We supply machine builders, who fit our equipment into cells that tend presses and casting machines. We need a floor-mounted six-axis industrial robot arm, 300 a year.

1. It carries 25 kg, with the load's centre of mass up to 80 mm beyond the tool face.
2. It reaches at least 1,650 mm from the base axis to the wrist centre, and turns at least 290° on its base.
3. It moves parts from a bench in front to a conveyor behind without turning on its base. The wrist centre must get at least 350 mm behind the base axis. During this move the bare arm stays within 1,600 mm of height, 1,400 mm ahead of the base axis and 600 mm behind it.
4. The three main axes run at 110°/s or more, the three wrist axes at 250°/s or more.
5. Repeatability is ±0.1 mm.
6. The arm weighs no more than 280 kg, so that our installers' hoists can set it.
7. It bolts to our customers' floor plates with four M20 bolts on a 290 mm square. The tool face is ISO 9409-1-50-4-M6.
8. It runs on 220 V and draws 5.6 kW at most. The drives stand in a separate cabinet, whose cables plug in at the base.
9. It is sealed to IP54, against dust and splashed coolant.
10. No motor cable may hang outside the arm where it crosses a joint, because guards and fixtures stand close.
11. It holds its posture with the load when power fails. It keeps its zero positions when switched off, and while any battery in it is changed.
12. It supports a customer's tool hose of 30 mm near the elbow.

The maker is a machining and assembly shop that buys in its castings. It has no hard die tooling for this volume, and its fitters work with hand tools and simple jigs.

---

## What the bay and the load demand

Load cases, with 25 kg × 9.81 = 245 N acting 80 mm beyond the tool face:

- Full reach, arm and wrist level: this sizes J2, J3 and J5.
- Wrist bent square and rolled to the side, forearm level: this sizes J4.
- Emergency stop: the drives' peak torques.

The front-to-back move decides the layout. I take links of 810 mm (J2 to J3) and 802 mm (J3 to J5). J2 sits 235 mm ahead of the base axis and 470 mm up. Reach is 235 + 810 + 802 = 1,847 mm.

## Getting the wrist behind the base

| Forearm | In the bay | Result |
|---|---|---|
| In line with the upper arm, straightened ahead | Within 1,400 mm ahead, the straight arm must rise to 470 + √(1,612² − 1,165²) = 1,584 mm, plus about 60 for the wrist | Too high |
| In line, leaning back | A 100 mm elbow radius leaves J3 500 mm behind and 810 mm up. A wrist 350 mm behind then stands at 1,598 mm, plus 60 | Too high |
| Beside the upper arm, folding down past it | Highest point 470 + √(97² + 957²) = 1,432 mm | Chosen |

The forearm runs 177 mm beside the upper arm's middle plane. J3 turns 280° and goes 48.5° past the full fold. With the upper arm 25° back, the wrist centre stands 427 mm behind the base axis.

## Six drives

Needs are static. Link weights are estimates.

| Axis | Needs, N·m | Rated / peak, N·m | Drive | °/s |
|---|---|---|---|---|
| J1 | inertia only | 980 / 2,450 | 3 kW, gears 25:90, hollow cycloidal 36.75:1 | 136 |
| J2 | 447 load + about 600 arm | 1,090 / 3,060 | 3 kW, cycloidal 144.6:1 | 124 |
| J3 | 248 + about 137 | 460 / 1,380 | 1.5 kW, cycloidal 121:1 | 148 |
| J4 | 60 + about 7 | 87 / 260 | 400 W, belt 30:38, strain wave 80:1 | 296 |
| J5 | 52 + about 3 | 63 / 137 | 400 W, bevels 30:36, strain wave 80:1 | 310 |
| J6 | 0 with a centred load | 34 / 74 | 200 W, strain wave 80:1 | 375 |

The reducers' own bearings carry the links. With the arm over a corner of the base, J2's peak torque alone puts 3,060 / 0.41 = 7.5 kN on one floor bolt.

**J1** needs a clear centre for twelve cables, so its motor stands 115 mm off the axis and drives a gear round the cable tube.

**J4** also needs its centre for cables. Its motor lies 64.7 mm aside on a slotted plate, and a jack screw tensions the belt.

**J5** has 120 mm between the wrist boss's faces. A motor lying across it would take 118 mm, and the reducer reaches more than 30 mm in from one face. The motor therefore lies along the forearm and drives through bevel gears.

## Relieving the shoulder

J2 can hold the load alone, but at about 96% of its rating. A tension spring beside the upper arm pulls it toward upright. With the arm level it gives about 1.1 kN on a 190 mm lever, or 210 N·m, and leaves J2 about 840.

The spring has 45 coils of 8.5 mm wire, 68 mm across, at 5.6 N/mm. It works between 525 and 742 mm from a free length of 511, so it always pulls. Its hooks ride on grooved spools with lined bushes. The hooks limit the force: at the rear limit they see about 740 MPa, still to be fatigue-tested. A broken hook would let the spring lash out at anyone beside the arm, so before release it needs a retainer that catches it at any length. That need is missed so far. Drawn to 742 mm, the spring stores ½ × 5.6 × 231² / 1,000 = 149 J. One strap from pin to pin would run 217 mm past a pin at the shortest length, into the J3 motor or the shoulder cup, so the retainer must telescope. How its halves guide each other and take the recoil has to be worked out.

## Castings and small parts

| Pieces | Material | Process |
|---|---|---|
| Base, turret | ductile iron | sand cast, milled |
| Upper arm, elbow housing, forearm tube, cable arm, wrist boss, wrist body | A356-T6 | sand cast, machined |
| Wrist nose, forearm collar, J3 plate, J6 adapter, J4 pulley, band tray | 6061-T6 | turned, then drilled or milled |
| J1 motor pad | 6061-T6 | milled |
| J4 motor plate, round covers | 6061-T6 | laser cut |
| Other covers, gland plate | 5052-H32 | laser cut |
| Connector plate, hose bracket | S235 | laser cut; bracket bent |
| Battery and loom brackets | DC01 | laser cut, bent |
| J1 gears | 16MnCr5 | hobbed, case-hardened, ground |
| Cable tube, J5 guard tube, coupling, tool flange, spools | C45 | turned |
| J3 and J5 washer rings | C45 | laser cut, drilled |
| J4 guard tube | acetal | turned |
| Balancer spring | spring steel | coiled, shot-peened |
| Gaskets / grommets | NBR | laser cut / compression moulded |
| Battery board | FR4 | circuit board |

At 300 a year, patterns and cores suit the hollow links, and no steel die is needed. Sand casting asks for 1.5° of draft and milled pads wherever something fits. Iron stays low in the robot; every casting beyond J2 is aluminium.

The upper arm's plain tube is 138 mm across with a 118 mm bore. J2's full peak torque bends it to 3,060,000 × 69 / 8.29×10⁶ = 25 MPa. The forearm tube, 117 over 102 mm, sees 8 MPa at 560 N·m.

## Twelve cables through the joints

Each motor has a power cable and an encoder cable. All rise through J1's 52 mm tube, and J1's and J2's branch off in the turret. The other eight cross J2 on its axis through a cast arm, and lie in a slack loop in the hub. J3's pair leaves through two glands to its motor on the same link.

Six cables cross J3. J3's motor lies on its axis and its reducer is solid, so they cannot pass through the middle. They are woven into a flat band, which rolls round the elbow's neck in a bend of 20 mm radius. It rolls half as far as J3 turns and is not twisted. For its 6 mm cables that bend is only 20 / 6 = 3.3 diameters, where moving cables commonly ask for 5 to 10. Before release, either cables rated for it must be found, or the room round the neck made deeper for a wider bend. Four cables go on through J4's bore and two through J5's. J4 twists its four by 180 / 0.6 = 300° a metre each way, which their rating must cover too.

## Bought parts

These are mainly the motors with brakes and absolute encoders, reducers, bevel pair, belt and motor pulley, bearings, seals, buffers, connectors, cells and screws. Two lithium cells feed the encoders through separate diodes, so one can be changed while the other holds the counts.

## Building and servicing it

1. Screw J1's reducer under the turret, set it on the base and screw it from below. Fit the J1 motor with its pad and pinion.
2. Hang the upper arm on the shoulder and push in the J2 motor.
3. Lay the cable band in the elbow, set the elbow on J3, and reach its screws through the side opening. Then fit the J3 motor.
4. Fit the J4 motor from behind, hang the belt on it, and put in the reducer from the front. Tension the belt, then add the collar and tube, whose screws are reached down the tube.
5. Add the bench-built wrist, the cables, the spring (drawn out on a jig) and the covers.

The harness parts at plugs in the cable arm and behind the elbow cover. Grease ports serve the three cycloidal reducers, and pairs of gauge holes set the zero positions.

## Check against the brief

| Need | Verdict |
|---|---|
| 300 a year | Not shown yet: the castings need no hard dies, but the shop's hours per robot have to be worked out |
| 25 kg, 80 mm out | Met statically on every axis; ramps are limited, see below |
| Reach, base turn | Met: 1,847 mm, 320° |
| Front to back in the bay | Met by geometry: wrist 427 mm behind; arm 1,432 high, 1,106 ahead, 496 behind. The narrow gap in the fold is to be tested under load |
| Speeds | Met: slowest main axis 124°/s, slowest wrist axis 296°/s |
| Repeatability | To be tested |
| Mass | Met by estimate: 245 kg; to be weighed |
| Floor and tool faces | Met: four 22 mm holes for M20 on a 290 mm square; four M6 threads on a 50 mm circle |
| 220 V, 5.6 kW | To be tested: the motors total 8.5 kW, so the controller keeps the whole draw within 5.6 kW |
| Cabinet plugs in at the base | Met: one power and one signal connector on the base's connector plate |
| IP54 | To be tested |
| Cables inside at joints | Met: J1's tube, J2's cast arm, the room round J3's neck, and the bores of J4 and J5 enclose them; the band's tight bend is still open |
| Holding without power | Missed so far: no brakes are chosen that hold the loaded arm and also spare J4's bearing, see below. Without the spring's help, J2's brake sees about 1,050 / 144.6 = 7.3 N·m |
| Zero positions kept | Met by two cells, either of which feeds all six encoders alone; how long they last has to be worked out from the encoders' draw |
| Tool hose | Met: 38 mm hole |

Trade-offs I accept, and what must change before release:

- **J4's bearing** allows 580 N·m. Weights take about 271 with the load at the tool face, and the 80 mm offset adds 20. At full load and reach, J2 alone may ramp at 6 rad/s² or J3 alone at 10, less for the offset. The controller makes J1, J2 and J3 share their ramps. A larger unit would need a larger elbow. An emergency stop at full load and reach with J2's peak torque would overload this bearing, so the controller keeps that stop within the same shared ramps. From full speed J2 then runs on by at least 2.16² / (2 × 6) = 0.39 rad, or 22°. How hard the brakes stop the arm when power fails is to be tested. No controller softens that stop, so J1, J2 and J3 need brakes that slip before this bearing passes 580 N·m, even when all three close at once, yet hold the loaded arm. The torque at which each brake slips has to be worked out: at the motor, J2's must stay above 7.3 N·m and J3's above 385 / 121 = 3.2 N·m. If no brake torque does both, J4 needs the larger unit and elbow.
- **The fold** leaves (292 − 70) − (212 + 1.2 + 3) = 5.8 mm between wrist and cable arm, and only with J4 within about 7° of zero. The controller locks out the rest.
- **The buffers** stop a slow overrun or a sagging arm, not a runaway at full speed. That need is missed: at 124°/s the load alone brings J2's small buffer ½ × 25 × (1.82 × 2.16)² = 193 J, and the arm and rotor add to it. The stops of J1, J2 and J3 must be enlarged to catch the loaded arm at that speed, which may cost some of the 30° that J1 has to spare. Each joint's energy, the crush that takes it up, and the force on lugs, castings and reducers have to be worked out. J3 can give up only 5.9° at its folded end: 42.6° past the full fold still puts the wrist 1,612 × sin 21.3° − 235 = 351 mm behind the base axis.
- **Sealing** of the connector plate's through holes depends on sealant, most doubtfully at the earth screw. That screw must give way to a stud welded to the plate's inner face, which needs no hole.

The model does not yet have the spring's retainer, the enlarged stops of J1, J2 and J3, their slipping brakes, or the welded earth stud.

design.py (build123d, millimetres) builds the pieces and their assembly, and ends with product, the parts list, where each made piece names the folder of its shop programs. Part 1 of 5:

FILE: design.py
"""Six-axis double-rotation industrial robot arm, 25 kg payload."""

import functools
import math
from collections import namedtuple

from build123d import *


# Axes and pose
J2_X, J2_Z = -235, 470  # shoulder axis
UPPER_ARM, FOREARM = 810, 802  # J2 to J3, J3 to J5
UPPER_Y, FORE_Y = 115, 292  # middle planes of upper arm and forearm
J6_Y, FLANGE_Z = 124, 131  # J6 beside the forearm's axis, tool face from J5
LEAN, RISE, BEND = 28, 29.5, 90  # upper arm back from upright, forearm above level, wrist down
J1_RANGE, J2_REACH, J3_RANGE, OVERRUN = 160, (95, 80), 140, 2  # J2 forward and back from upright, J1 and J3 each way from this pose; the buffers meet so much further on
DRAFT, LEAD = 1.5, 0.8  # of the sand castings; lead-in of seats
SLIP, PLAY, TIGHT = 0.04, 0.1, 0.02  # play of a ground spigot and of a cut one; interference of a bearing's outer ring
J1_BUFFER, J2_BUFFER, J3_BUFFER = (25, 20, 6, 10), (20, 10, 6, 10), (15, 10, 4, 10)  # diameter, height and stud of the polyurethane buffers
GROMMET_T, GROMMET_GRIP = 12, 0.6  # rubber discs that grip and seal the cables: thickness, and oversize in a machined bore

# Bought drive units: catalogue sizes
Cycloid = namedtuple("Cycloid", "od body length seat flange circle screw count start carrier carrier_circle carrier_screw carrier_count hole")
RV1 = Cycloid(250, 199, 73, 57, 20, 233, 10, 14, 19.3, 176, 142, 12, 9, 71)  # size 100C
RV2 = Cycloid(221, 186, 80, 48, 20, 206, 10, 16, 11.25, 160, 136, 10, 12, 42)  # size 125N
RV3 = Cycloid(183, 148, 70, 46, 18, 168, 8, 16, 11.25, 124, 96, 8, 18, 37)  # size 60N
RV_PILOT = 4  # depth of a carrier in its seat
DOWEL_SHANK, DOWEL_HEAD = (8.02, 10), (7.97, 10)  # diamond pin that clocks each case and carrier: diameter and length of its p6 shank and of its head
DOWEL_LAND, DOWEL_FLANK = 1.6, 30  # width of the head's two lands; degrees of its flanks from the line between them
RV1_CRANKS = (100, 100, 12)  # circle, first direction and diameter of the three openings in the J1 carrier's face, which the grease passes
Wave = namedtuple("Wave", "od flange circle screw body depth top length bore shaft out out_circle out_count out_screw hub hub_circle hub_screw proud")
SW4 = Wave(147, 11, 132, 5, 115, 32.5, 25, 65.5, 36, 44, 97, 72, 12, 5, 54, 45, 4, 4)  # size 32
SW5 = Wave(115, 9, 102, 4, 90, 27.5, 21, 55.5, 29, 35, 76, 57, 12, 4, 42, 35.5, 3, 4)  # size 25
SW6 = Wave(90, 8, 84, 3, 70, 2, 45, 52.5, 21, 26, 62, 46, 8, 4, 34, 27.5, 3, 1)  # size 20, with its flange at the input end
Servo = namedtuple("Servo", "frame length flange corner cap cap_length spigot circle screw shaft reach key key_top end_screw")
M120 = Servo(120, 205, 12, 28, 76, 50, 110, 145, 8, 22, 55, 6, 13.5, 8)  # 3 kW
M100 = Servo(100, 198, 10, 29, 72, 44, 95, 115, 8, 19, 45, 6, 12, 6)  # 1.5 kW
M60 = Servo(60, 118, 7, 17, 50, 24, 50, 70, 4, 14, 30, 5, 9, 5)  # 400 W
M60_SHORT = M60._replace(length=95)  # 200 W
SPIGOT_H, KEY_PLAY = 3, 0.3  # of every motor; over its key
RV1_RATIO, RV2_RATIO, RV3_RATIO, SW4_RATIO, SW5_RATIO, SW6_RATIO = 36.75, 144.6, 121, 80, 80, 80  # J1 and J2 with the case turning, J3 with the carrier

# Base
BASE_R, BASE_TOP_R, BASE_H = 170, 149, 179
BASE_WALL, DECK_Z, WELL_R = 13, (105, 129), 131
BASE_MOUTH_R, BASE_LEDGE, BASE_RECESS, BOTTOM_COVER = 138, 28, 10, (310, 3)  # the opening underneath, and the ledge in which its cover is sunk
FOOT_PITCH, FOOT_H, FOOT_TIP, FOOT_TIP_W, FOOT_ROOT_W, FOOT_SIDE = 290, 24, 229, 64, 120, 27
BOX_X, BOX_END, BOX_W, BOX_NECK_W, BOX_H = 188, 242, 212, 178, 143
STOP_X, STOP_W, STOP_Z = -180, 28, (138, 172)
FOOT_BLEND, STOP_BLEND, BOX_PLINTH = 14, 4, (2.5, 16)  # the plinth stands so far out, and so high
OPENING_W, OPENING_Z = 148, (18, 125)  # of the connector box
GASKET_T, GASKET_GAP = 1.5, 1.2  # flat gaskets: free, and squeezed by a fifth
LID_T, LID_W, LID_Z = 5, 200, (3, 139)
Connector = namedtuple("Connector", "z cut pitch")
POWER_PLUG, SIGNAL_PLUG = Connector(45, (112, 35), (130, 32)), Connector(96, (65, 35), (83, 32))  # heavy-duty connectors, sizes 24B and 10B
SHELF_Z, SHELF_W, SHELF_L, SHELF_LEG, SHELF_T = 84, 140, 84, 30, 2  # battery bracket
SHELF_GAP = (70, 50, 64)  # for the signal connector and its cables: width at the lid, width further in, length
HARNESS_TIE_X, HARNESS_R = -76, 25  # where the harness is tied under the bracket; its radius there
CELL_D, CELL_L, CELL_Y, TIE_X = 17, 50, (39, 56), (-54, -28)
BOARD_SIZE, BOARD_AT, BOARD_PITCH, STANDOFF_H = (40, 64), (-45, -49), (32, 56), 8  # it lies lengthwise on the bracket
BOARD_T, BOARD_CELL_PLUGS, BOARD_OUT_PLUG = 1.6, ((-8, 25), (6, 25)), (0, -24)

# Turret
RIM_R, RIM_Z, DRUM_R, DRUM_Z, TUB_R = 167, (182, 201), 148, 287, 128
TUB_Z, ROOF_Z, GEAR_ROOM_R, CENTRE_BOSS_R = 242, 227, 96, 66
J1_COLLAR, J1_GROMMET_SEAT, J1_WAY = (39, 266), (31, 28), 54  # radius and top of the mound over the cable tube; radius and flat of its cored recess; its way
CUP_R, CUP_Y, MOUTH_R, CUP_FLOOR, MOTOR_SEAT_R = 131, (-65, 48), 103, -22, 86
J2_Y, CUP_SKIRT_R = 6, 114  # face of the J2 carrier
GUSSET_Y, NECK_X, RIB_X, RIB_W = (33, 44), -62, -370, 16
KEEL_ANGLE, KEEL_L, CUP_ROUND, THROAT_ROUND, NECK_BLEND = 231, 250, 15, 5, 14  # where the neck's keel leaves the cup, and its length; edges and root of the neck
J2_STOP_DROP, J2_STOP_AT, J2_STOP_Y, J2_BLOCK_R = 28, 146, (24, 32, 42), (136, 158)  # faces beside J2; place on them; y of the arm's block, of the buffers and of the faces' back
LUG_Y, LUG_TOP = (-50, -30), 684  # spring lug
FORK_X, FORK_W, FORK_Y, FORK_Z = 92, 25, -171, (193, 263)
DRUM_PAD_X, DRUM_PAD_Y, DRUM_PAD_Z = (-147, -95), 128, (184, 234)
EYE_X, EYE_Z, EYE_BOSS_R = -85, 533, 20
DOG_X, DOG_Z, DOG_ROOT_Z, J1_STOP_AT = (157, 184), 149, 236, (169, 161)  # J1 stop dog; top of its root on the drum; radius and z of its buffers
J1_ANGLE, PAD_W, PAD_Z, PAD_T, PAD_STEP = -45, 120, (271, 289), 16, 2  # the motor's plate stands out over the cast pad by a step

# J1 gears
J1_MODULE, PINION_TEETH, WHEEL_TEETH, BACKLASH = 2, 25, 90, 0.1
WHEEL_Z, WHEEL_W, WHEEL_WEB, WHEEL_CIRCLE, SLEEVE_D, SLEEVE_BORE = 205, 18, 10, 116, 130, 62
PINION_Z, PINION_SHANK, PINION_BEARING_Z, PAD_SPIGOT = (208, 226, 298), 40, 263, 74
WHEEL_BEARING, PINION_BEARING = (80, 100, 10), (40, 62, 12)
WHEEL_FLOAT, WHEEL_RELIEF = 0.3, (95, 1.5)  # over the centre bearing; its shoulder is relieved from the inner ring
PINION_FLOAT = (0.02, 1)  # the motor's shaft alone sets the pinion's height, so its bearing's outer ring slides in the pad: play, and room over it
TUBE_SEAL, SHAFT_SEAL, J3_SEAL = (60, 80, 8), (40, 62, 7), (35, 52, 7)
PAD_RING, RING_GROOVE = 110, (2.7, 1.55)  # bore of the O-ring under the pad; groove of every 2 mm ring, 22% squeeze
SEAL_WASHER_T = 1  # under the end screws of the input gears
CABLE_TUBE, CABLE_TUBE_Z, CABLE_TUBE_FLANGE = (52, 60), (106, 249), (76, 5)

# The cables cross J2 on its axis: through a hollow post of the turret, and a cast arm behind the hub
POST_AT, POST_R, POST_Y = (-85, 324), 44, 193  # x and z; radius at its end
POST_MOUTH, POST_TURN = (-8, 30, 40), 46  # where the cables enter the neck: from y to y, and height; room for their bend
POST_BORES, POST_GROMMET_Y, POST_PILOT, POST_CIRCLE = (38, 44, 54), 147, (60, 4), 72  # cored, seat of the grommet and beyond it
CABLE_ARM_R, CABLE_ARM_TOP, CABLE_ARM_WALL, CABLE_ARM_FLOOR, CABLE_ARM_ROUND = (53, 62), 212, 11, 4, 7  # radii at the post and at J2
CABLE_ARM_COVER_T, HUB_SEAL, HUB_WAY = 3, (70, 90, 8), 60  # the hub's seal runs on a spigot of the arm, with this bore
HUB_LOOP_Y, HUB_LOOP = 126, ((-75, 0, 40), (-75, -82, 40), (82, -82, 70), (82, 20, 46), (0, 130, 46))  # their slack loop in the hub: x, z and radius of the bends

# Upper arm: z along it from J2
HUB_R, HUB_Y, HUB_ROUND = 132, (54, 190), 58
TUBE_R, SOCKET_R, SOCKET_Z = 69, 82, (187, 642)
HEAD_R, HEAD_Y, RECESS_R, RECESS_Y = 100, (50, 186), 77, 66
ARM_BORE_R, BULKHEAD_Y, HUB_WALL, HEAD_WALL = 59, (96, 108), 12, 9
J3_Y, J3_WALL_Y, J3_WASHER = 168, 93, (82, 110, 4)  # face of the J3 carrier; floor behind the case; steel ring under the heads of the carrier screws
J3_PLATE_D, J3_PLATE_T = 148, 16
LEAD_AT, LEAD_Y, LEAD_PITCH = (52, 683), 37, 32  # pad where the J3 motor's cables leave: x and z, y of its face; between their glands. It stands clear of the spring's hook
LEAD_PAD, LEAD_WINDOW, LEAD_SCREWS, LEAD_PLATE_T = (40, 72), (24, 54), (26, 58), 5  # its window passes the motor's plugs
GATE_PAD = (36, 134)
SOCKET_PAD = (-57, 720, 58)  # x and z, and y of its top
J3_STOP_AT, J3_STOP_Y, J3_RIB_R, J3_RIB_T, J3_RIB_Y = 110, 196.5, (103, 120), 18, 204  # radius and y of the J3 buffers; the two ribs behind the head that carry them
HOSE_X, HOSE_Y, HOSE_Z, HOSE_HOLE, HOSE_T = (26, 97), (82, 130), (91, 100, 147), (67, 117, 38), 4  # hose bracket, from J3

# Balancer: a tension spring whose hooks ride on spools
SPRING_LOW, SPRING_HIGH, SPRING_Y = (-32, 188), (6, 682), 6  # x and z of its pins from J2, on the turret and on the arm; its plane
SPRING_D, SPRING_WIRE, SPRING_COILS = 68, 8.5, 45
HOOK_ARC = 240
SPRING_FREE = 511  # from crown to crown, as coiled
PIN_D, PIN_L, PIN_SUNK, PIN_THREAD, PIN_HEAD, PIN_BOSS_R = 12, 15, 15, (10, 16), (18, 9), 14  # the upper pin's shoulder is sunk in the aluminium
SPOOL_D, SPOOL_W, BUSH = (25, 44), 14.6, (12, 14, 12)  # in its groove and over its rims, which pass through the hook; its bush

# The cables cross J3 inside, woven side by side into a band that rolls in a ring-shaped room round the elbow's neck
NECK_R, NECK_ROOM_R, NECK_FLOOR, LOOP_ROOM_R = 57, 36, 14, 93
LOOP_R, LOOP_BEND, LOOP_PLAY, LOOP_TRAY_Y = 75.5, 20, 3.5, (160.5, 171)  # middle of the band; its bends; from its middle plane to tray and floor
LOOP_ENTRY, LOOP_FIXED, LOOP_EXIT_X = 34.5, 85, 28  # radius of the band's turn into the room; degrees of it that lie on the tray in this pose; where it rises into the barrel
BAND_SLOT, BAND_SEAT, BAND_GAP = (34, 6), (40, 12), 0.2  # in its grommets; their cored seats; between its cables
J3_GAP, J3_RING, J3_RING_GROOVE = 0.5, (190, 2.62), (3, 1.8)  # between head and elbow, and the X-ring that seals it

# Elbow housing: z along the forearm from J3, x up
ELBOW_R, ELBOW_Z, ELBOW_LIP_R = 83, (-114, 185), 78.5
HUMP_H, HUMP_SPREAD = 32, 75  # the swelling over the J4 motor: its height, and the degrees to each side at which it runs out
ELBOW_ROWS = ((ELBOW_Z[0], ELBOW_R, 2), (-85, ELBOW_R, 19), (-50, ELBOW_R, 30), (0, ELBOW_R, HUMP_H), (55, ELBOW_R, HUMP_H), (87, ELBOW_R, 30),
    (114, ELBOW_R, 22), (137, 82, 10), (160, 80.5, 2), (ELBOW_Z[1], ELBOW_LIP_R, 0))  # z, radius and swelling
HUMP_X, HUMP_PAD = ELBOW_R + HUMP_H, (-8, 50, 124)  # y and z of the pad on the hump, and x of its top
J3_LUG = (116, 24, 2.5)  # stop lug under the barrel's front: radius, width, and how far it stands back from the skirt's end
SIDE_Y, SIDE_MOUTH_R, SIDE_COVER = 85, 58, (142, 3)  # opening for the J3 carrier screws, and its cover
ELBOW_BORE_R, ELBOW_FLAT, ELBOW_MOUTH_R, ELBOW_COVER = 74, -64, 68, (162, 3)
J4_Z, J4_MOTOR_Z, J4_PLATE_T, J4_PLATE_AT, J4_JACK_Y = 160, 79, 8, (24, 44), -18
LOOM_T, LOOM_R, LOOM_TIE_Z, LOOM_EAR = 2, 7.5, 48, 18  # bracket that holds the wrist's cables on the J4 axis; half width of their bundle; width of its ears
J4_LUG_X, J4_LUG_Y, J4_LUG_H, J4_PAD_H = (6, 44), (37, 52), 14, 3  # lugs of the motor plate, with their milled pads
BELT_PITCH, BELT_TEETH, BELT_W, SMALL_TEETH, LARGE_TEETH, J4_CENTRES = 5, 60, 9, 30, 38, 64.69  # HTD 5M
SMALL_HUB, SMALL_FACE, SMALL_FLANGE = (33, 8), 11, (51, 1.75)  # of the motor pulley
PULLEY_Z, PULLEY_FACE, GROOVE_DEPTH, GROOVE_W, PITCH_LINE = (95, 124), 14.5, 2.2, 3.3, 0.572

# Forearm; the boss has z along it from J5
COLLAR_Z, COLLAR_R = (187, 228), (76, 68)
FORE_R, SLEEVE_R, SLEEVE_Z = 58.5, 70, -105
FORE_BORE, FORE_SPIGOT, COLLAR_FLOOR, J5_MOTOR_Z = 102, 115, 198, -67
ROOT_FLANGE, TUBE_FLANGE, TUBE_CIRCLE = (58, 10), (133, 8, -90), (125, 16)  # bore and thickness at the collar; diameter, thickness and face in the sleeve; its screws
SLEEVE_BORE_D, TUBE_PIN = 106, (4, 12)  # a dowel clocks each end of the tube
BOSS_R, BOSS_FLAT, BOSS_Y = 69, 50, -70
COVER_D, COVER_T, COVER_CIRCLE, COVER_MOUTH = 96, 4, 84, 72
J5_Y, J5_MOTOR_Y, BOSS_ROOM_R, BOSS_WAY = 50, -13, 54, (37, -27, 20)
BEVEL_MODULE, BEVEL_TEETH, BEVEL_FACE, BEVEL_SPIRAL, BEVEL_SHIM = 1.5, (30, 36), 6, 35, (5, 10, 0.5)
CASE_R, CASE_Y, CASE_WALL, CASE_END_R, PINION_ROOM_Z = 33, (-50, -39, -28), 6, 22, -19  # gear case: y of its end, of its floor and of its cone's foot
CABLE_ROOM_Y, CASE_PLUG_R, PLUG_BOSS_D, J5_SEAL, MOTOR_TIE_Z = (-58, 10), 28, 18, (26, 37, 7), -150
GUARD4, GUARD5 = (30, 34, 130, 11.2), (22, 27, 134, 9)  # bore, press seat, length, from flange to the seat's end
GUARD_FLANGE, GUARD_GRIP, GUARD_BARB = (4, 3), 0.045, 0.4

# Wrist: z along J6 from J5
J5_WASHER, J5_PIN = (46, 67, 4), (4, 10)  # steel ring under the heads of the output screws; dowel in the output
J5_PIN_ZONE = 0.02  # position of that dowel's hole and of the output's seat
BARREL_R, BARREL_Y, WRIST_W, WRIST_Z, WRIST_ROUND = 60, (60, 175), 102, 73, 20
WRIST_FLANK = ((0, 62, 14, 10), (14, 60.5, 15, 11), (34, 56, 17, 15), (54, 52.5, 19, 19), (WRIST_Z, WRIST_W / 2, WRIST_ROUND, WRIST_ROUND))  # z, half width, near and far corner radius
NOSE_T, NOSE_STEP, NOSE_R, NOSE_Z, NOSE_PITCH = 10, (47, 94), (38.5, 37.5), 117.5, 80  # plate; radius and end of the step; the nose at its root and its tip
J6_Z, J6_MOTOR_Z, ADAPTER_HUB, ADAPTER_T = 71, 54, 78, 6
BARREL_ROOM_R, WRIST_ROOM_R, WRIST_WALL_Y, COUPLING_T, COUPLING_L = 51, 41, 82, 4, 23
TOOL_D, TOOL_CIRCLE, TOOL_RECESS = 63, 50, (31.5, 6)  # ISO 9409-1-50-4-M6

# Cables: diameter, and place in each grommet or way
J1_TRUNK_Y, TRUNK_R, TRUNK_START, WRIST_GROMMET_Y = 10.5, 10.7, 42, 56
TRUNK = (10, 6, 6, 5, 5.5, 5, 6, 5)  # power and encoder of J3, J4, J6 and J5: the first in the middle, the others round it
TURRET_CABLES = ((12, (11, -13)), (6, (21, 2)), (12, (-11, -13)), (6, (-21, -2)))  # power and encoder of J1 and J2
ARM_LANES = ((0, 0), (3.5, 16), (-3.5, 9.5), (-3.5, -9), (-3.5, -15.5), (3.5, -15.5), (3.5, -9), (3.5, 9.5))  # the trunk lies flat in the cable arm
WRIST_LANES = ((3, 3.5), (-3, -3.5))

PITCH = {3: 0.5, 4: 0.7, 5: 0.8, 6: 1, 8: 1.25, 10: 1.5, 12: 1.75, 16: 2}
CLEAR = {3: 3.4, 4: 4.5, 5: 5.5, 6: 6.6, 8: 9, 10: 11, 12: 13.5}
HEAD = {3: 5.5, 4: 7, 5: 8.5, 6: 10, 8: 13, 10: 16, 12: 18}
KEY = {3: 2.5, 4: 3, 5: 4, 6: 5, 8: 6, 10: 8, 12: 10}
POINT, TWIST_POINT = math.tan(math.radians(20)), math.tan(math.radians(31))  # of a 140 and of a 118 degree drill


def polar(r, angle, centre=(0, 0)):
    return centre[0] + r * math.cos(math.radians(angle)), centre[1] + r * math.sin(math.radians(angle))


def ring(circle, count, start=0, centre=(0, 0)):
    """Points on a bolt circle."""
    return [polar(circle / 2, start + 360 * k / count, centre) for k in range(count)]


def rounded(points):
    """Corners (u, v) or (u, v, radius) of a closed outline as (arc start, arc middle, arc end, centre); a sharp corner has no centre."""
    out = []
    for before, corner, after in zip([points[-1], *points], points, [*points[1:], points[0]]):
        p = complex(*corner[:2])
        if len(corner) < 3 or not corner[2]:
            out.append((p, p, p, None))
            continue
        a, b = (complex(*q[:2]) - p for q in (before, after))
        a, b = a / abs(a), b / abs(b)
        half, way = math.acos((a * b.conjugate()).real) / 2, (a + b) / abs(a + b)
        centre = p + way * corner[2] / math.sin(half)
        out.append((p + a * corner[2] / math.tan(half), centre - way * corner[2], p + b * corner[2] / math.tan(half), centre))
    return out


def outline(points, plane=Plane.XY):
    """A sketch from its corners."""
    corners, edges = rounded(points), []
    spot = lambda c: plane.from_local_coords((c.real, c.imag))
    for (start, middle, end, centre), following in zip(corners, [*corners[1:], corners[0]]):
        if centre is not None:
            edges.append(Edge.make_three_point_arc(spot(start), spot(middle), spot(end)))
        if abs(following[0] - end) > 1e-6:
            edges.append(Edge.make_line(spot(end), spot(following[0])))
    face = Face(Wire(edges))
    return face if face.normal_at().dot(plane.z_dir) > 0 else -face


def oblong(u0, u1, v0, v1, radius=0):
    return [(u0, v0, radius), (u1, v0, radius), (u1, v1, radius), (u0, v1, radius)]


def circle(centre, d):
    """A round outline, as corners."""
    return [(centre[0] + a * d / 2, centre[1] + b * d / 2, d / 2) for a, b in ((1, 1), (-1, 1), (-1, -1), (1, -1))]


def flatted(r, flat):
    """Corners of a disc with a flat toward +y."""
    x = math.sqrt(r**2 - flat**2)
    shoulder = r * (r - x) / flat
    return [(-x, flat), (-r, shoulder, r), (-r, -r, r), (r, -r, r), (r, shoulder, r), (x, flat)]


def side(y, x=0, z=0):
    """The plane at y, with x and z as its axes; it faces -y."""
    return Plane((x, y, z), (1, 0, 0), (0, -1, 0))


def far(y, x=0, z=0):
    """The plane at y that faces +y."""
    return Plane((x, y, z), (1, 0, 0), (0, 1, 0))


def level(z, x=0, y=0):
    return Plane((x, y, z), (1, 0, 0), (0, 0, 1))


def rear(x, y=0, z=0):
    """The plane at x that faces +x, with y and z as its axes."""
    return Plane((x, y, z), (0, 1, 0), (1, 0, 0))


def spin(points, origin=(0, 0, 0), axis=(0, 0, 1), mode=Mode.ADD):
    """Revolves a half section (radius, height) about an axis."""
    axis = Vector(axis)
    radial = Vector(0, 0, 1) if axis.Y or axis.X else Vector(1, 0, 0)
    return revolve(outline(points, Plane(origin, radial, radial.cross(axis))), Axis(origin, axis), mode=mode)


def lean(height):
    return abs(height) * math.tan(math.radians(DRAFT))


def disc(d, z0, z1, edge=0):
    """Half section of a disc, its edges chamfered."""
    return [(0, z0), (d / 2 - edge, z0), (d / 2, z0 + edge), (d / 2, z1 - edge), (d / 2 - edge, z1), (0, z1)] if edge else [(0, z0), (d / 2, z0), (d / 2, z1), (0, z1)]


def annulus(d0, d1, z0, z1):
    return [(d0 / 2, z0), (d1 / 2, z0), (d1 / 2, z1), (d0 / 2, z1)]


def ring_groove(bore, z0, z1):
    """Half section of the groove for an O-ring of this bore."""
    return annulus(bore + 2 - RING_GROOVE[0], bore + 2 + RING_GROOVE[0], z0, z1)


def meeting(part, first, second):
    """The edges along which two bodies meet."""
    on = lambda body, edge: all(body.distance_to(edge @ t) < 0.01 for t in (0.2, 0.5, 0.8))
    first, second = Shell(first.faces()), Shell(second.faces())
    return [edge for edge in part.edges() if on(first, edge) and on(second, edge)]


def blend(part, first, second, radius):
    fillet(meeting(part, first, second), radius)


def soften(body, axis, radius, join=True):
    """Rounds the edges of a body's face that lies furthest along an axis, and joins the body to the part in work."""
    body = body.fillet(radius, body.faces().sort_by(axis)[-1].edges())
    return add(body) if join else body


class Holes(namedtuple("Holes", "plane points d depth kind through head pitch point spare", defaults=("drill", False, None, None, POINT, 3))):
    """Like holes that start on a plane and run along its z by depth, or against it.
    kind: drill, tap, ream, sink (countersunk to the diameter in head) or seat (a flat-bottomed bore with a lead-in); head: a counterbore's diameter and depth;
    spare: pitches that are drilled under a blind thread."""

    @property
    def lead(self):
        return self.pitch or PITCH[self.d]

    @property
    def drilled(self):
        """Depth of the drill's full diameter."""
        return abs(self.depth) + (0 if self.through else self.spare * self.lead if self.kind == "tap" else 2 if self.kind == "ream" else 0)

    @property
    def core(self):
        """Diameter of the drill."""
        if self.kind == "ream":
            return round(self.d - 0.2, 1) if self.d < 13 else round(self.d) - 0.5
        return round(self.d - self.lead + 0.001, 1) if self.kind == "tap" else self.d

    def mouths(self, sunk=0):
        """A place at each hole, its z pointing out of the metal."""
        way = math.copysign(1, self.depth)
        return [Plane(self.plane.from_local_coords((*p, way * sunk)), self.plane.x_dir, self.plane.z_dir * -way).location for p in self.points]

    def section(self):
        r, deep, core = self.d / 2, abs(self.depth), self.core / 2
        if self.kind == "seat":
            return [(0, 0.5), (r + LEAD + 0.5, 0.5), (r, -LEAD), (r, -deep), (0, -deep)]
        if self.kind == "sink":
            top = [(0, 3), (self.head / 2 + 3, 3), (r, r - self.head / 2)]
        else:
            top = [(0, 3), (self.head[0] / 2, 3), (self.head[0] / 2, -self.head[1]), (r, -self.head[1])] if self.head else [(0, 0.5), (r, 0.5)]
        if self.through:
            return [*top, (r, -deep), (0, -deep)]
        return [*top, (r, -deep), *([(core, -deep), (core, -self.drilled)] if core < r else []), (0, -self.drilled - core * self.point)]


def seat(plane, d, depth):
    return Holes(plane, [(0, 0)], d, depth, "seat")


def drill(*groups):
    for holes in groups:
        tool = Solid.revolve(outline(holes.section(), Plane.XZ), 360, Axis.Z)
        add([mouth * tool for mouth in holes.mouths()], mode=Mode.SUBTRACT)


def square(u, v=None):
    return [(a * u / 2, b * (v or u) / 2) for a, b in ((1, 1), (-1, 1), (-1, -1), (1, -1))]


def radial(z, r, angle):
    """A plane on a cylinder about z, facing outward."""
    return Plane((*polar(r, angle), z), (0, 0, 1), (*polar(1, angle), 0))


def on_face(origin, out):
    return Plane(origin, z_dir=out)


def zero_hole(at, out):
    """One of a pair across a joint; a gauge with two pins enters both when the axis stands at zero"""
    return Holes(on_face(Vector(at) + out, out), [(0, 0)], 4, -4, point=TWIST_POINT)


def grease_way(mouth, end, *bores):
    """A plug's thread, and the drilling that goes on from it to a reducer's room, in even steps where it is long"""
    mouth, end = Vector(mouth), Vector(end)
    tap = Holes(on_face(mouth, mouth - end), [(0, 0)], 10, -12, "tap", pitch=1)
    step = round(((mouth - end).length - tap.drilled) / len(bores))
    return tap, *(Holes(tap.plane.offset(-tap.drilled - k * step), [(0, 0)], bore, -step, point=TWIST_POINT) for k, bore in enumerate(bores))


def j1_stop(t, way, y=0):
    """A point on the J1 dog's face that lies square to the base's lug at the end of the overrun, t from J1 along the lug."""
    turn = 180 - J1_RANGE - OVERRUN
    return Vector(polar(STOP_W / 2 + J1_BUFFER[1] - y, way * (turn - 90), polar(t, way * turn)))


def across(angle, along=1, aside=0, y=0):
    """A point on a plane square to y: `along` the direction at this angle from x toward z, and `aside` from it, anticlockwise."""
    x, z = polar(aside, angle + 90, polar(along, angle))
    return Vector(x, y, z)


def case_points(rv):
    return ring(rv.circle, rv.count, rv.start)


def carrier_points(rv):
    return ring(rv.carrier_circle, rv.carrier_count)


def case_dowel(rv):
    return [polar(rv.circle / 2, rv.start + 180 / rv.count)]


def carrier_dowel(rv):
    return [polar(rv.carrier_circle / 2, 180 / rv.carrier_count) if rv is RV1 else polar(rv.hole / 2 + (16 if rv is RV2 else 13), 105)]


def output_dowel(unit):
    return [polar(unit.out_circle / 2, 180 / unit.out_count)]


def motor_points(motor, centre=(0, 0)):
    return ring(motor.circle, 4, 45, centre)


def input_end(unit):
    return unit.top + 1 - unit.length


# Where things lie
X, Y = (1, 0, 0), (0, 1, 0)
SHOULDER, HEAD_AT = (J2_X, 0, J2_Z), (0, 0, UPPER_ARM)
J1_AT = polar(J1_MODULE * (PINION_TEETH + WHEEL_TEETH) / 2, J1_ANGLE)
PAD_OUTLINE = oblong(-PAD_W / 2, PAD_W / 2, -PAD_W / 2, PAD_W / 2, 9)
PAD_PLATE = [(x, y, 9 + PAD_STEP) for x, y in square(PAD_W + 2 * PAD_STEP)]
J1_Z, J1_MOTOR_Z = DECK_Z[1] - RV_PILOT, PAD_Z[1] + PAD_T
J3_CASE_Y, J3_FACE, SKIRT_Y = J3_Y - RV3.seat, J3_Y - FORE_Y, HEAD_Y[1] + J3_GAP - FORE_Y  # seat of the case in the head; ends of the elbow's neck and skirt
LOOP_Y = LOOP_TRAY_Y[1] + LOOP_PLAY  # of the band on the tray
LOOP_FLOOR = LOOP_Y + 2 * LOOP_BEND + LOOP_PLAY - FORE_Y  # on the elbow housing
ENTRY_ANGLE = math.degrees(math.asin(LOOP_ENTRY / (LOOP_R + LOOP_ENTRY)))  # where the band comes on its circle, forward of the arm
ENTRY_Z = UPPER_ARM - polar(LOOP_R + LOOP_ENTRY, ENTRY_ANGLE)[0]  # where it leaves the arm's grommet
EXIT_Y = LOOP_FLOOR - LOOP_PLAY + LOOP_BEND  # where it enters the elbow's
J5_OUT, J6_OUT = J5_Y + SW5.top, J6_Z + SW6.top
LID_X, COVER_DEEP = BOX_END + GASKET_GAP, COVER_T + GASKET_GAP
UPPER = Pos(SHOULDER) * Rot(0, LEAN, 0)
ELBOW = UPPER * Pos(0, FORE_Y, UPPER_ARM) * Rot(0, RISE - 90 - LEAN, 0)
BOSS = ELBOW * Pos(0, 0, FOREARM)
WRIST = BOSS * Rot(0, -BEND, 0)
NOSE = WRIST * Pos(0, J6_Y, 0)
LID = rear(LID_X).location
SHELF = Pos(LID_X, 0, SHELF_Z)
LOW_PIN, HIGH_PIN = Vector(SPRING_LOW[0], SPRING_Y, SPRING_LOW[1]) + SHOULDER, (UPPER * Pos(SPRING_HIGH[0], SPRING_Y, SPRING_HIGH[1])).position
SPRING_L = (HIGH_PIN - LOW_PIN).length + SPOOL_D[0] + SPRING_WIRE  # from crown to crown, on the wire's centre line
SPRING = Plane(LOW_PIN, Vector(Y).cross(HIGH_PIN - LOW_PIN), HIGH_PIN - LOW_PIN).offset(-(SPOOL_D[0] + SPRING_WIRE) / 2).location
CABLE_RUN = Vector(J2_X - POST_AT[0], 0, J2_Z - POST_AT[1])
CABLE_ARM = Plane((POST_AT[0], 0, POST_AT[1]), CABLE_RUN, Y).location  # x from the post to J2, z along y
J2_BLOCK_Y = HUB_Y[0] + 16  # where the arm's block is rooted
J2_STOPS = ((0, -1), (180 + J2_REACH[0] - J2_REACH[1], 1))  # direction of the turret's rear and front stop face, and the side of J2 on which it lies
J4_FACE = J4_MOTOR_Z + J4_PLATE_T
LEAD_X, LEAD_Z = LEAD_AT[0], [LEAD_AT[1] + way * LEAD_PITCH / 2 for way in (-1, 1)]
LEAD_OUTLINE = oblong(-LEAD_PAD[0] / 2, LEAD_PAD[0] / 2, -LEAD_PAD[1] / 2, LEAD_PAD[1] / 2, 7)
LEAD_OPENING = oblong(-LEAD_WINDOW[0] / 2, LEAD_WINDOW[0] / 2, -LEAD_WINDOW[1] / 2, LEAD_WINDOW[1] / 2, 10)
BELT_Z = J4_FACE + SMALL_HUB[1] + SMALL_FLANGE[1] + SMALL_FACE / 2

# Holes of the base
FEET = square(FOOT_PITCH)
FLOOR_BOLTS = Holes(level(FOOT_H), FEET, 22, -FOOT_H - 1, through=True, head=(34, 2))
FLOOR_PINS = Holes(level(FOOT_H), [polar(FOOT_SIDE, 45 + 90 * k + turn, foot) for k, foot in enumerate(FEET) for turn in (-100, 100)], 12, -FOOT_H - 1, through=True)
J1_CARRIER_SEAT = seat(level(DECK_Z[1]), RV1.carrier, -RV_PILOT)
TUBE_FLANGE_SEAT = seat(level(J1_Z), CABLE_TUBE_FLANGE[0] + 1, -CABLE_TUBE_FLANGE[1])
CABLE_TUBE_SEAT = seat(level(J1_Z - CABLE_TUBE_FLANGE[1]), CABLE_TUBE[1], -17)
J1_CARRIER_HOLES = Holes(level(DECK_Z[0]), carrier_points(RV1), CLEAR[12], 25, through=True, head=(22, 2))
J1_CARRIER_PIN = Holes(level(J1_Z), carrier_dowel(RV1), 8, -10, "ream")
LID_POINTS = [(y, z) for y in (-89, 0, 89) for z in (10.5, 132.5)]
LID_TAPS = Holes(rear(BOX_END), LID_POINTS, 5, -12.5, "tap")
BOTTOM_SEAT = seat(level(0), BOTTOM_COVER[0] + 2, BASE_RECESS)
BOTTOM_POINTS = ring(294, 12, 15)
BOTTOM_TAPS = Holes(level(BASE_RECESS), BOTTOM_POINTS, 5, 10, "tap")
BASE_EARTH_TAP = Holes(level(DECK_Z[0]), [(72, 72)], 5, 10, "tap", head=(34, 2))
J1_DRAIN = Holes(level(J1_Z), [polar(RV1_CRANKS[0] / 2, RV1_CRANKS[1])], 8, -12)  # under an opening of the carrier
J1_GREASE = grease_way((*polar(BASE_R - 13, RV1_CRANKS[1]), J1_Z - 10), (*J1_DRAIN.points[0], J1_Z - 10), 8)
J1_BASE_ZERO = zero_hole((0, BASE_TOP_R + 1.5, BASE_H - 14), Y)

# Holes of the turret
J1_CASE_SEAT = seat(level(RIM_Z[0]), RV1.body, RV1.length - RV1.seat + 1)
J1_CASE_TAPS = Holes(level(RIM_Z[0]), case_points(RV1), RV1.screw, 17.5, "tap", spare=2)  # two of them end under the floor of the pinion's room
J1_CASE_PIN = Holes(level(RIM_Z[0]), case_dowel(RV1), 8, 10, "ream")
WHEEL_BEARING_SEAT = seat(level(ROOF_Z), WHEEL_BEARING[1] - TIGHT, WHEEL_BEARING[2] + WHEEL_FLOAT)
WHEEL_RELIEF_SEAT = Holes(level(ROOF_Z + WHEEL_BEARING_SEAT.depth), [(0, 0)], *WHEEL_RELIEF, through=True)
TUBE_SEAL_SEAT = seat(WHEEL_RELIEF_SEAT.plane.offset(WHEEL_RELIEF[1]), TUBE_SEAL[1], TUBE_SEAL[2] + 0.2)
TURRET_BORE = seat(TUBE_SEAL_SEAT.plane.offset(TUBE_SEAL_SEAT.depth), CABLE_TUBE[1] + 4, 3.5)
PAD_SEAT = seat(level(PAD_Z[1], *J1_AT), PAD_SPIGOT, PINION_BEARING_Z - PAD_Z[1] - 1)
J1_MOTOR_TAPS = Holes(level(PAD_Z[1], *J1_AT), motor_points(M120), 8, -21, "tap")
J1_PLUGS = Holes(level(TUB_Z), [(-25, -76), (35, 74)], 10, ROOF_Z - TUB_Z - 1, "tap", True, pitch=1)
J1_SIDE_PLUG = Holes(side(-136), [(65, 218)], 10, -36, "tap", True, pitch=1)  # beside the pinion
TUB_DRAIN = Holes(far(DRUM_R - 15, 68, TUB_Z + 4.5), [(0, 0)], 8, GUSSET_Y[0] - DRUM_R + 14, through=True)  # through the drum and the gusset
EYE_TAP = Holes(level(EYE_Z), [(EYE_X, 0)], 16, -31, "tap")
J2_MOTOR_SEAT = seat(far(CUP_FLOOR, J2_X, J2_Z), M120.spigot, SPIGOT_H + 1)
J2_SEAL_SEAT = seat(far(CUP_FLOOR + SPIGOT_H + 1, J2_X, J2_Z), SHAFT_SEAL[1], SHAFT_SEAL[2] + 5)
J2_BORE = seat(far(CUP_FLOOR + SPIGOT_H + SHAFT_SEAL[2] + 6, J2_X, J2_Z), 46, 14)
J2_MOTOR_TAPS = Holes(far(CUP_FLOOR, J2_X, J2_Z), motor_points(M120), 8, 15, "tap")
J2_CARRIER_HOLES = Holes(far(CUP_FLOOR, J2_X, J2_Z), carrier_points(RV2), CLEAR[10], 33, through=True, head=(17.5, 11))
J2_CARRIER_SEAT = seat(far(J2_Y + RV_PILOT, J2_X, J2_Z), RV2.carrier, -RV_PILOT)
J2_CARRIER_PIN = Holes(far(J2_Y, J2_X, J2_Z), carrier_dowel(RV2), 8, -10, "ream")
LOW_PIN_TAP = Holes(far(SPRING_Y - PIN_L / 2, LOW_PIN.X, LOW_PIN.Z), [(0, 0)], PIN_THREAD[0], -PIN_THREAD[1] - 3, "tap")
POST_SEAT = seat(Plane(CABLE_ARM).offset(POST_Y), POST_PILOT[0], -POST_PILOT[1])
POST_GROMMET_SEAT = seat(Plane(CABLE_ARM).offset(POST_GROMMET_Y), POST_BORES[1], -GROMMET_T)
POST_TAPS = Holes(POST_SEAT.plane, [polar(POST_CIRCLE / 2, a) for a in (65, 140, 220, 295)], 5, -14, "tap")
J1_BUFFER_TAPS = [Holes(on_face(j1_stop(J1_STOP_AT[0], way) + (0, 0, J1_STOP_AT[1]), j1_stop(0, way, 1) - j1_stop(0, way)), [(0, 0)], J1_BUFFER[2], -12, "tap")
    for way in (1, -1)]
J2_GREASE = grease_way(*(across(75, r, y=J2_Y - 7) + SHOULDER for r in (CUP_R, J2_BORE.d / 2 - 2)), 8, 6)  # between two carrier screws, to the room behind the seal
J2_BUFFER_TAPS = [Holes(on_face(across(a, J2_STOP_AT, way * (J2_STOP_DROP + lean(J2_STOP_Y[1])), J2_STOP_Y[1]) + SHOULDER, across(a - 90 * way, y=lean(1))),
    [(0, 0)], J2_BUFFER[2], -13, "tap") for a, way in J2_STOPS]  # square to the drafted faces
J1_TURRET_ZERO = zero_hole((0, RIM_R, sum(RIM_Z) / 2 - 2), Y)
J2_TURRET_ZERO = zero_hole(across(15, CUP_R - 1, y=CUP_Y[1] - 10) + SHOULDER, across(15))

# Holes of the upper arm
COVER_POINTS = ring(COVER_CIRCLE, 3, 28)
J2_CASE_SEAT = seat(far(HUB_Y[0]), RV2.body, RV2.length - RV2.seat + 1)
J2_CASE_TAPS = Holes(far(HUB_Y[0]), case_points(RV2), RV2.screw, 28, "tap")
J2_CASE_PIN = Holes(far(HUB_Y[0]), case_dowel(RV2), 8, 10, "ream")
BULKHEAD_PLUGS = Holes(far(BULKHEAD_Y[1]), ring(48, 2), 10, -13, "tap", True, pitch=1)  # the arm is screwed down through them for milling
J2_OUTLET = grease_way(*(across(292.5, r, y=BULKHEAD_Y[0] - 5) for r in (HUB_R - 1, RV2.body / 2 - 9)), 6)  # from the room behind the reducer
J3_GREASE = grease_way(*(across(22.5, r, y=J3_WALL_Y + 2.5) + HEAD_AT for r in (HEAD_R - 0.5, RV3.body / 2 - 4)), 4)  # between two case screws, to the room behind the reducer
HUB_SEAL_SEAT = seat(far(HUB_Y[1]), HUB_SEAL[1], -HUB_SEAL[2])
J3_PLATE_POINTS = [polar(66, a) for a in (20, 90, 160, 200, 270, 340)]
J3_PLATE_SEAT = seat(far(RECESS_Y, z=UPPER_ARM), J3_PLATE_D, J3_PLATE_T)
J3_PLATE_TAPS = Holes(far(RECESS_Y + J3_PLATE_T, z=UPPER_ARM), J3_PLATE_POINTS, 6, J3_WALL_Y - RECESS_Y - J3_PLATE_T + 1, "tap", True)
J3_END_FACE = Holes(far(J3_RIB_Y, z=UPPER_ARM), [(0, 0)], 2 * J3_RIB_R[0], HEAD_Y[1] - J3_RIB_Y, through=True)
J3_TRAY_SEAT = seat(far(HEAD_Y[1], z=UPPER_ARM), RV3.od + 4, LOOP_TRAY_Y[0] - HEAD_Y[1])
J3_FLANGE_SEAT = Holes(far(LOOP_TRAY_Y[0], z=UPPER_ARM), [(0, 0)], RV3.od + 2, J3_CASE_Y - LOOP_TRAY_Y[0], through=True)
J3_CASE_SEAT = seat(far(J3_CASE_Y, z=UPPER_ARM), RV3.body, J3_WALL_Y - J3_CASE_Y)
J3_CASE_TAPS = Holes(J3_CASE_SEAT.plane, case_points(RV3), RV3.screw, -24, "tap")
J3_CASE_PIN = Holes(J3_CASE_SEAT.plane, [(x, -y) for x, y in case_dowel(RV3)], 8, -10, "ream")
J3_SEAL_SEAT = seat(J3_PLATE_TAPS.plane, J3_SEAL[1], J3_SEAL[2] + 0.2)
J3_BORE = Holes(J3_SEAL_SEAT.plane.offset(J3_SEAL_SEAT.depth), [(0, 0)], 44, 6, through=True)
J3_TURNS = [(180 + LEAN - RISE + way * (J3_RANGE + OVERRUN), way) for way in (1, -1)]  # direction of the elbow's lug at each end of the overrun
J3_BUFFER_TAPS = [Holes(on_face(across(a, J3_STOP_AT, way * (J3_LUG[1] / 2 + J3_BUFFER[1]), J3_STOP_Y) + HEAD_AT, across(a - 90 * way, y=lean(1))),
    [(0, 0)], J3_BUFFER[2], -12, "tap") for a, way in J3_TURNS]  # square to the drafted faces
HIGH_PIN_SEAT = seat(far(SPRING_Y + PIN_L / 2, *SPRING_HIGH), PIN_D, PIN_SUNK)
HIGH_PIN_TAP = Holes(HIGH_PIN_SEAT.plane.offset(PIN_SUNK), [(0, 0)], PIN_THREAD[0], PIN_THREAD[1] + 3, "tap")
LEAD_TAPS = Holes(side(LEAD_Y, *LEAD_AT), square(*LEAD_SCREWS), 4, -9, "tap")
HOSE_POINTS = [(y, HOSE_Z[1] + 9) for y in (104, 121)]

HOSE_TAPS = Holes(rear(HOSE_X[0] + HOSE_T, z=UPPER_ARM), HOSE_POINTS, 6, 11, "tap")
J2_ARM_ZERO = zero_hole(across(15, HUB_R - 1, y=HUB_Y[0] + 12), across(15))
J3_ARM_ZERO = zero_hole((HEAD_R - 0.5, HEAD_Y[1] - 35, UPPER_ARM), X)

# Holes of the elbow housing
J3_WASHER_SEAT = Holes(far(ELBOW_FLAT), [(0, 0)], J3_WASHER[1] + 2, -2, through=True)
J3_CARRIER_HOLES = Holes(far(J3_FACE), carrier_points(RV3), CLEAR[8], ELBOW_FLAT - J3_FACE, through=True)
J3_CARRIER_PIN = Holes(far(J3_FACE), [(x, -y) for x, y in carrier_dowel(RV3)], 8, 10, "ream")
J3_OUTLET = Holes(far(J3_FACE + NECK_FLOOR), [(0, 0)], 10, -NECK_FLOOR - RV_PILOT - 1, "tap", True, pitch=1)  # for the grease that has passed the reducer
SIDE_COVER_POINTS = ring(130, 6, 30)
SIDE_COVER_TAPS = Holes(far(SIDE_Y), SIDE_COVER_POINTS, 4, -9.5, "tap")
J4_FLANGE_SEAT = seat(level(ELBOW_Z[1]), SW4.od + 1, J4_Z - ELBOW_Z[1])
J4_SEAT = seat(level(J4_Z), SW4.body, -SW4.depth - 4)
J4_TAPS = Holes(level(J4_Z), ring(SW4.circle, 12), SW4.screw, -11, "tap")
J4_PLATE_POINTS = [(J4_PLATE_AT[0], way * J4_PLATE_AT[1]) for way in (1, -1)]
J4_PLATE_TAPS = Holes(level(J4_FACE), J4_PLATE_POINTS, 8, J4_LUG_H + 1, "tap", True)
J4_JACK_HOLE = Holes(rear(HUMP_X, J4_JACK_Y, J4_MOTOR_Z + J4_PLATE_T / 2), [(0, 0)], CLEAR[4], -16, through=True, head=(8, 6))
BELT_SIGHT_TAP = Holes(radial(BELT_Z + 10, ELBOW_R + 4, 60), [(0, 0)], 20, -15, "tap", True, pitch=1.5)  # to see the belt and gauge its tension
J3_ELBOW_ZERO = zero_hole((0, SKIRT_Y + 10, 1 - HEAD_R), (0, 0, -1))
J4_ELBOW_ZERO = zero_hole((0, ELBOW_LIP_R + 1.5, ELBOW_Z[1] - 13), Y)
ELBOW_COVER_POINTS = ring(150, 6, 30)
ELBOW_COVER_TAPS = Holes(level(ELBOW_Z[0]), ELBOW_COVER_POINTS, 4, 10.5, "tap")

# Holes of the forearm and the wrist
COLLAR_HOLES = Holes(level(COLLAR_FLOOR), ring(SW4.out_circle, SW4.out_count), CLEAR[5], -14, through=True)
COLLAR_PIN = Holes(level(COLLAR_FLOOR), output_dowel(SW4), TUBE_PIN[0], -TUBE_PIN[1] / 2, "ream")
ROOT_HOLES = COLLAR_HOLES._replace(depth=ROOT_FLANGE[1] + 1)
ROOT_PIN_HOLE = COLLAR_PIN._replace(d=TUBE_PIN[0] + 0.03, depth=ROOT_FLANGE[1] + 1, through=True)
TUBE_HOLES = Holes(level(FOREARM + TUBE_FLANGE[2]), ring(*TUBE_CIRCLE), CLEAR[4], -TUBE_FLANGE[1] - 0.5, through=True)
TUBE_PIN_HOLE = TUBE_HOLES._replace(points=[polar(TUBE_CIRCLE[0] / 2, 180 / TUBE_CIRCLE[1])], d=ROOT_PIN_HOLE.d, kind="ream")
BOSS_TAPS = Holes(level(TUBE_FLANGE[2]), TUBE_HOLES.points, 4, 13.5, "tap")
BOSS_PIN = Holes(level(TUBE_FLANGE[2]), TUBE_PIN_HOLE.points, TUBE_PIN[0], TUBE_PIN[1] / 2, "ream")
PULLEY_HOLES = Holes(level(PULLEY_Z[0]), ring(SW4.hub_circle, 6), CLEAR[4], PULLEY_Z[1] - PULLEY_Z[0] - 2, through=True)
TUBE_SEAT = seat(level(SLEEVE_Z), TUBE_FLANGE[0], TUBE_FLANGE[2] - SLEEVE_Z)
SLEEVE_SEAT = seat(level(TUBE_FLANGE[2]), SLEEVE_BORE_D, J5_MOTOR_Z - TUBE_FLANGE[2])
J5_MOTOR_SEAT = seat(level(J5_MOTOR_Z, 0, J5_MOTOR_Y), M60.spigot, PINION_ROOM_Z - J5_MOTOR_Z)
J5_MOTOR_TAPS = Holes(level(J5_MOTOR_Z, 0, J5_MOTOR_Y), motor_points(M60), 4, 10.5, "tap")
BOSS_CABLE_HOLE = Holes(level(TUBE_FLANGE[2]), [BOSS_WAY[:2]], BOSS_WAY[2], 60, through=True)
J5_SEAT = seat(far(J5_Y), SW5.body, -SW5.depth - 3)
J5_TAPS = Holes(far(J5_Y), ring(SW5.circle, 12), SW5.screw, -9, "tap")
J5_SEAL_SEAT = seat(far(CASE_Y[0]), J5_SEAL[1], J5_SEAL[2])
J5_BORE = seat(far(CASE_Y[0] + J5_SEAL[2]), J5_SEAL[0] + 4, CASE_Y[1] - CASE_Y[0] - J5_SEAL[2] + 1)
J5_PLUGS = Holes(side(CASE_Y[0]), [polar(CASE_PLUG_R, a) for a in (90, 200)], 10, CASE_Y[0] - CASE_Y[2], "tap", True, pitch=1)
BOSS_COVER_SEAT = seat(far(BOSS_Y), COVER_D + 0.4, COVER_DEEP)
BOSS_COVER_TAPS = Holes(side(BOSS_Y + COVER_DEEP), COVER_POINTS, 4, -6.5, "tap")
WRIST_SKIRT = seat(far(BARREL_Y[0]), SW5.circle + 9, J5_OUT - SW5.proud + 1 - BARREL_Y[0])
J5_OUT_SEAT = seat(far(J5_OUT - SW5.proud + 1), SW5.out, SW5.proud - 1)
J5_SHAFT_ROOM = seat(far(J5_OUT), SW5.shaft + 2, 2)
GUARD5_SEAT = Holes(far(J5_OUT + 2), [(0, 0)], GUARD5[1], WRIST_WALL_Y - J5_OUT, through=True)
J5_OUT_HOLES = Holes(far(WRIST_WALL_Y), ring(SW5.out_circle, SW5.out_count), CLEAR[4], J5_OUT - WRIST_WALL_Y - 1, through=True)
J5_OUT_PIN = Holes(far(J5_OUT), output_dowel(SW5), J5_PIN[0], J5_PIN[1] / 2, "ream")
J5_WASHER_SEAT = Holes(far(WRIST_WALL_Y + 3), [(0, 0)], J5_WASHER[1] + 1, -3, through=True)
WRIST_COVER_SEAT = seat(far(BARREL_Y[1]), COVER_D + 0.4, -COVER_DEEP)
WRIST_COVER_TAPS = Holes(far(BARREL_Y[1] - COVER_DEEP).rotated((0, 180, 0)), COVER_POINTS, 4, -6.5, "tap")
NOSE_SEAT = seat(level(WRIST_Z, 0, J6_Y), SW6.od, J6_Z - ADAPTER_T - SW6.screw - 1 - WRIST_Z)
NOSE_TAPS = Holes(level(WRIST_Z, 0, J6_Y), square(NOSE_PITCH), 5, -13, "tap")
NOSE_HOLES = Holes(level(WRIST_Z + NOSE_T), square(NOSE_PITCH), CLEAR[5], -NOSE_T - 1, through=True, head=(9.2, 5.2))
J6_TAPS = Holes(level(J6_Z + SW6.flange), ring(SW6.circle, 12), SW6.screw, 7, "tap")
ADAPTER_HOLES = Holes(level(J6_Z), J6_TAPS.points, CLEAR[3], -ADAPTER_T - 0.5, through=True)
J6_MOTOR_TAPS = Holes(level(J6_MOTOR_Z), motor_points(M60), 4, 10.2, "tap")
COUPLING_HOLES = Holes(level(0), ring(SW6.hub_circle, 6), CLEAR[3], COUPLING_T + 1, through=True)
FLANGE_HOLES = Holes(level(FLANGE_Z), ring(SW6.out_circle, SW6.out_count, 22.5), CLEAR[4], J6_OUT - FLANGE_Z - 1, through=True, head=(7.5, 8))
TOOL_TAPS = Holes(level(FLANGE_Z), ring(TOOL_CIRCLE, 4, 45), 6, -9, "tap")
TOOL_PIN = Holes(level(FLANGE_Z), [(TOOL_CIRCLE / 2, 0)], 6, -7, "ream")
J4_COLLAR_ZERO = zero_hole((0, COLLAR_R[0] - 1.5, COLLAR_Z[0] + 7), Y)
J5_BOSS_ZERO, J5_WRIST_ZERO = zero_hole((BOSS_R - 3, J5_Y - 8, 0), X), zero_hole((BARREL_R + 0.5, BARREL_Y[0] + 6, 0), X)
J6_NOSE_ZERO = zero_hole((WRIST_W / 2, 0, WRIST_Z + NOSE_T / 2), X)  # its mate is the flange's dowel hole

# Holes of the smaller pieces
COVER_SINKS = Holes(level(COVER_T), COVER_POINTS, CLEAR[4], -COVER_T - 1, "sink", True, 9)
PAD_HOLES = Holes(level(J1_MOTOR_Z), motor_points(M120), CLEAR[8], -PAD_T - 1, through=True)
PINION_SCREW_HOLE = Holes(level(PINION_Z[0]), [(0, 0)], CLEAR[8], J1_MOTOR_Z - M120.reach - PINION_Z[0] + 1, through=True, head=(14, 9))
PAD_SEATS = [seat(level(J1_MOTOR_Z), M120.spigot, -SPIGOT_H - 1), seat(level(J1_MOTOR_Z - SPIGOT_H - 1), SHAFT_SEAL[1], -SHAFT_SEAL[2] - 7),
    seat(level(PINION_BEARING_Z), PINION_BEARING[1] + PINION_FLOAT[0], PINION_BEARING[2] + PINION_FLOAT[1]),
    seat(level(PINION_BEARING_Z + PINION_BEARING[2] + PINION_FLOAT[1]), PINION_BEARING[1] - 6, 12)]
J3_PLATE_SEATS = [seat(level(0), M100.spigot, SPIGOT_H + 1), seat(level(SPIGOT_H + 1), 42, J3_PLATE_T)]
WHEEL_HOLES = Holes(level(WHEEL_W), ring(WHEEL_CIRCLE, 8), CLEAR[5], -WHEEL_W - 1, through=True, head=(9.5, WHEEL_W - WHEEL_WEB))
J3_PLATE_HOLES = Holes(level(0), J3_PLATE_POINTS, CLEAR[6], J3_PLATE_T + 1, through=True, head=(11, 7))
CABLE_ARM_HOLES = Holes(level(POST_Y + CABLE_ARM_FLOOR), POST_TAPS.points, CLEAR[5], -CABLE_ARM_FLOOR - 1, through=True)
CABLE_ARM_WAYS = [seat(level(POST_Y + CABLE_ARM_FLOOR, x), d, -20) for x, d in ((0, POST_BORES[2]), (CABLE_RUN.length, HUB_WAY))]
CABLE_ARM_TAPER = math.degrees(math.asin((CABLE_ARM_R[1] - CABLE_ARM_R[0]) / CABLE_RUN.length))
CABLE_ARM_POINTS = [polar(r - CABLE_ARM_WALL / 2, way * (90 + CABLE_ARM_TAPER), (CABLE_RUN.length * k / 3, 0)) for k in range(4) for way in (1, -1)
    for r in [CABLE_ARM_R[0] + (CABLE_ARM_R[1] - CABLE_ARM_R[0]) * k / 3]]
CABLE_ARM_POINTS += [(CABLE_ARM_WALL / 2 - CABLE_ARM_R[0], 0), (CABLE_RUN.length + CABLE_ARM_R[1] - CABLE_ARM_WALL / 2, 0)]
CABLE_ARM_TAPS = Holes(level(CABLE_ARM_TOP), CABLE_ARM_POINTS, 4, -9.5, "tap")
CABLE_ARM_SINKS = Holes(level(CABLE_ARM_COVER_T), CABLE_ARM_POINTS, CLEAR[4], -CABLE_ARM_COVER_T - 1, "sink", True, 9)
J3_MOTOR_TAPS = Holes(level(0), motor_points(M100), 8, J3_PLATE_T + 1, "tap", True)
J4_MOTOR_TAPS = Holes(level(0), motor_points(M60, (J4_CENTRES, 0)), 4, J4_PLATE_T + 1, "tap", True)
J4_JACK_TAP = Holes(rear(J4_CENTRES + 29, J4_JACK_Y, J4_PLATE_T / 2), [(0, 0)], 4, -14, "tap", True)
GLAND_TAPS = Holes(level(LEAD_PLATE_T), [(0, z - LEAD_AT[1]) for z in LEAD_Z], 16, -LEAD_PLATE_T - 1, "tap", True, pitch=1.5)
GLAND_PLATE_SINKS = Holes(level(LEAD_PLATE_T), LEAD_TAPS.points, CLEAR[4], -LEAD_PLATE_T - 1, "sink", True, 9)
PLUG_TAPS = Holes(level(LID_T), [(y, plug.z + z) for plug in (POWER_PLUG, SIGNAL_PLUG) for y, z in square(*plug.pitch)], 4, -LID_T - 1, "tap", True)
SHELF_POINTS = [(y, SHELF_Z + SHELF_LEG - 9) for y in (-56, 56)]
SHELF_TAPS = Holes(level(LID_T), SHELF_POINTS, 4, -LID_T - 1, "tap", True)
EARTH_TAP = Holes(level(LID_T), [(-64, 72)], 5, -LID_T - 1, "tap", True)
BOARD_POINTS = [(BOARD_AT[0] + u, BOARD_AT[1] + v) for v, u in square(*BOARD_PITCH)]
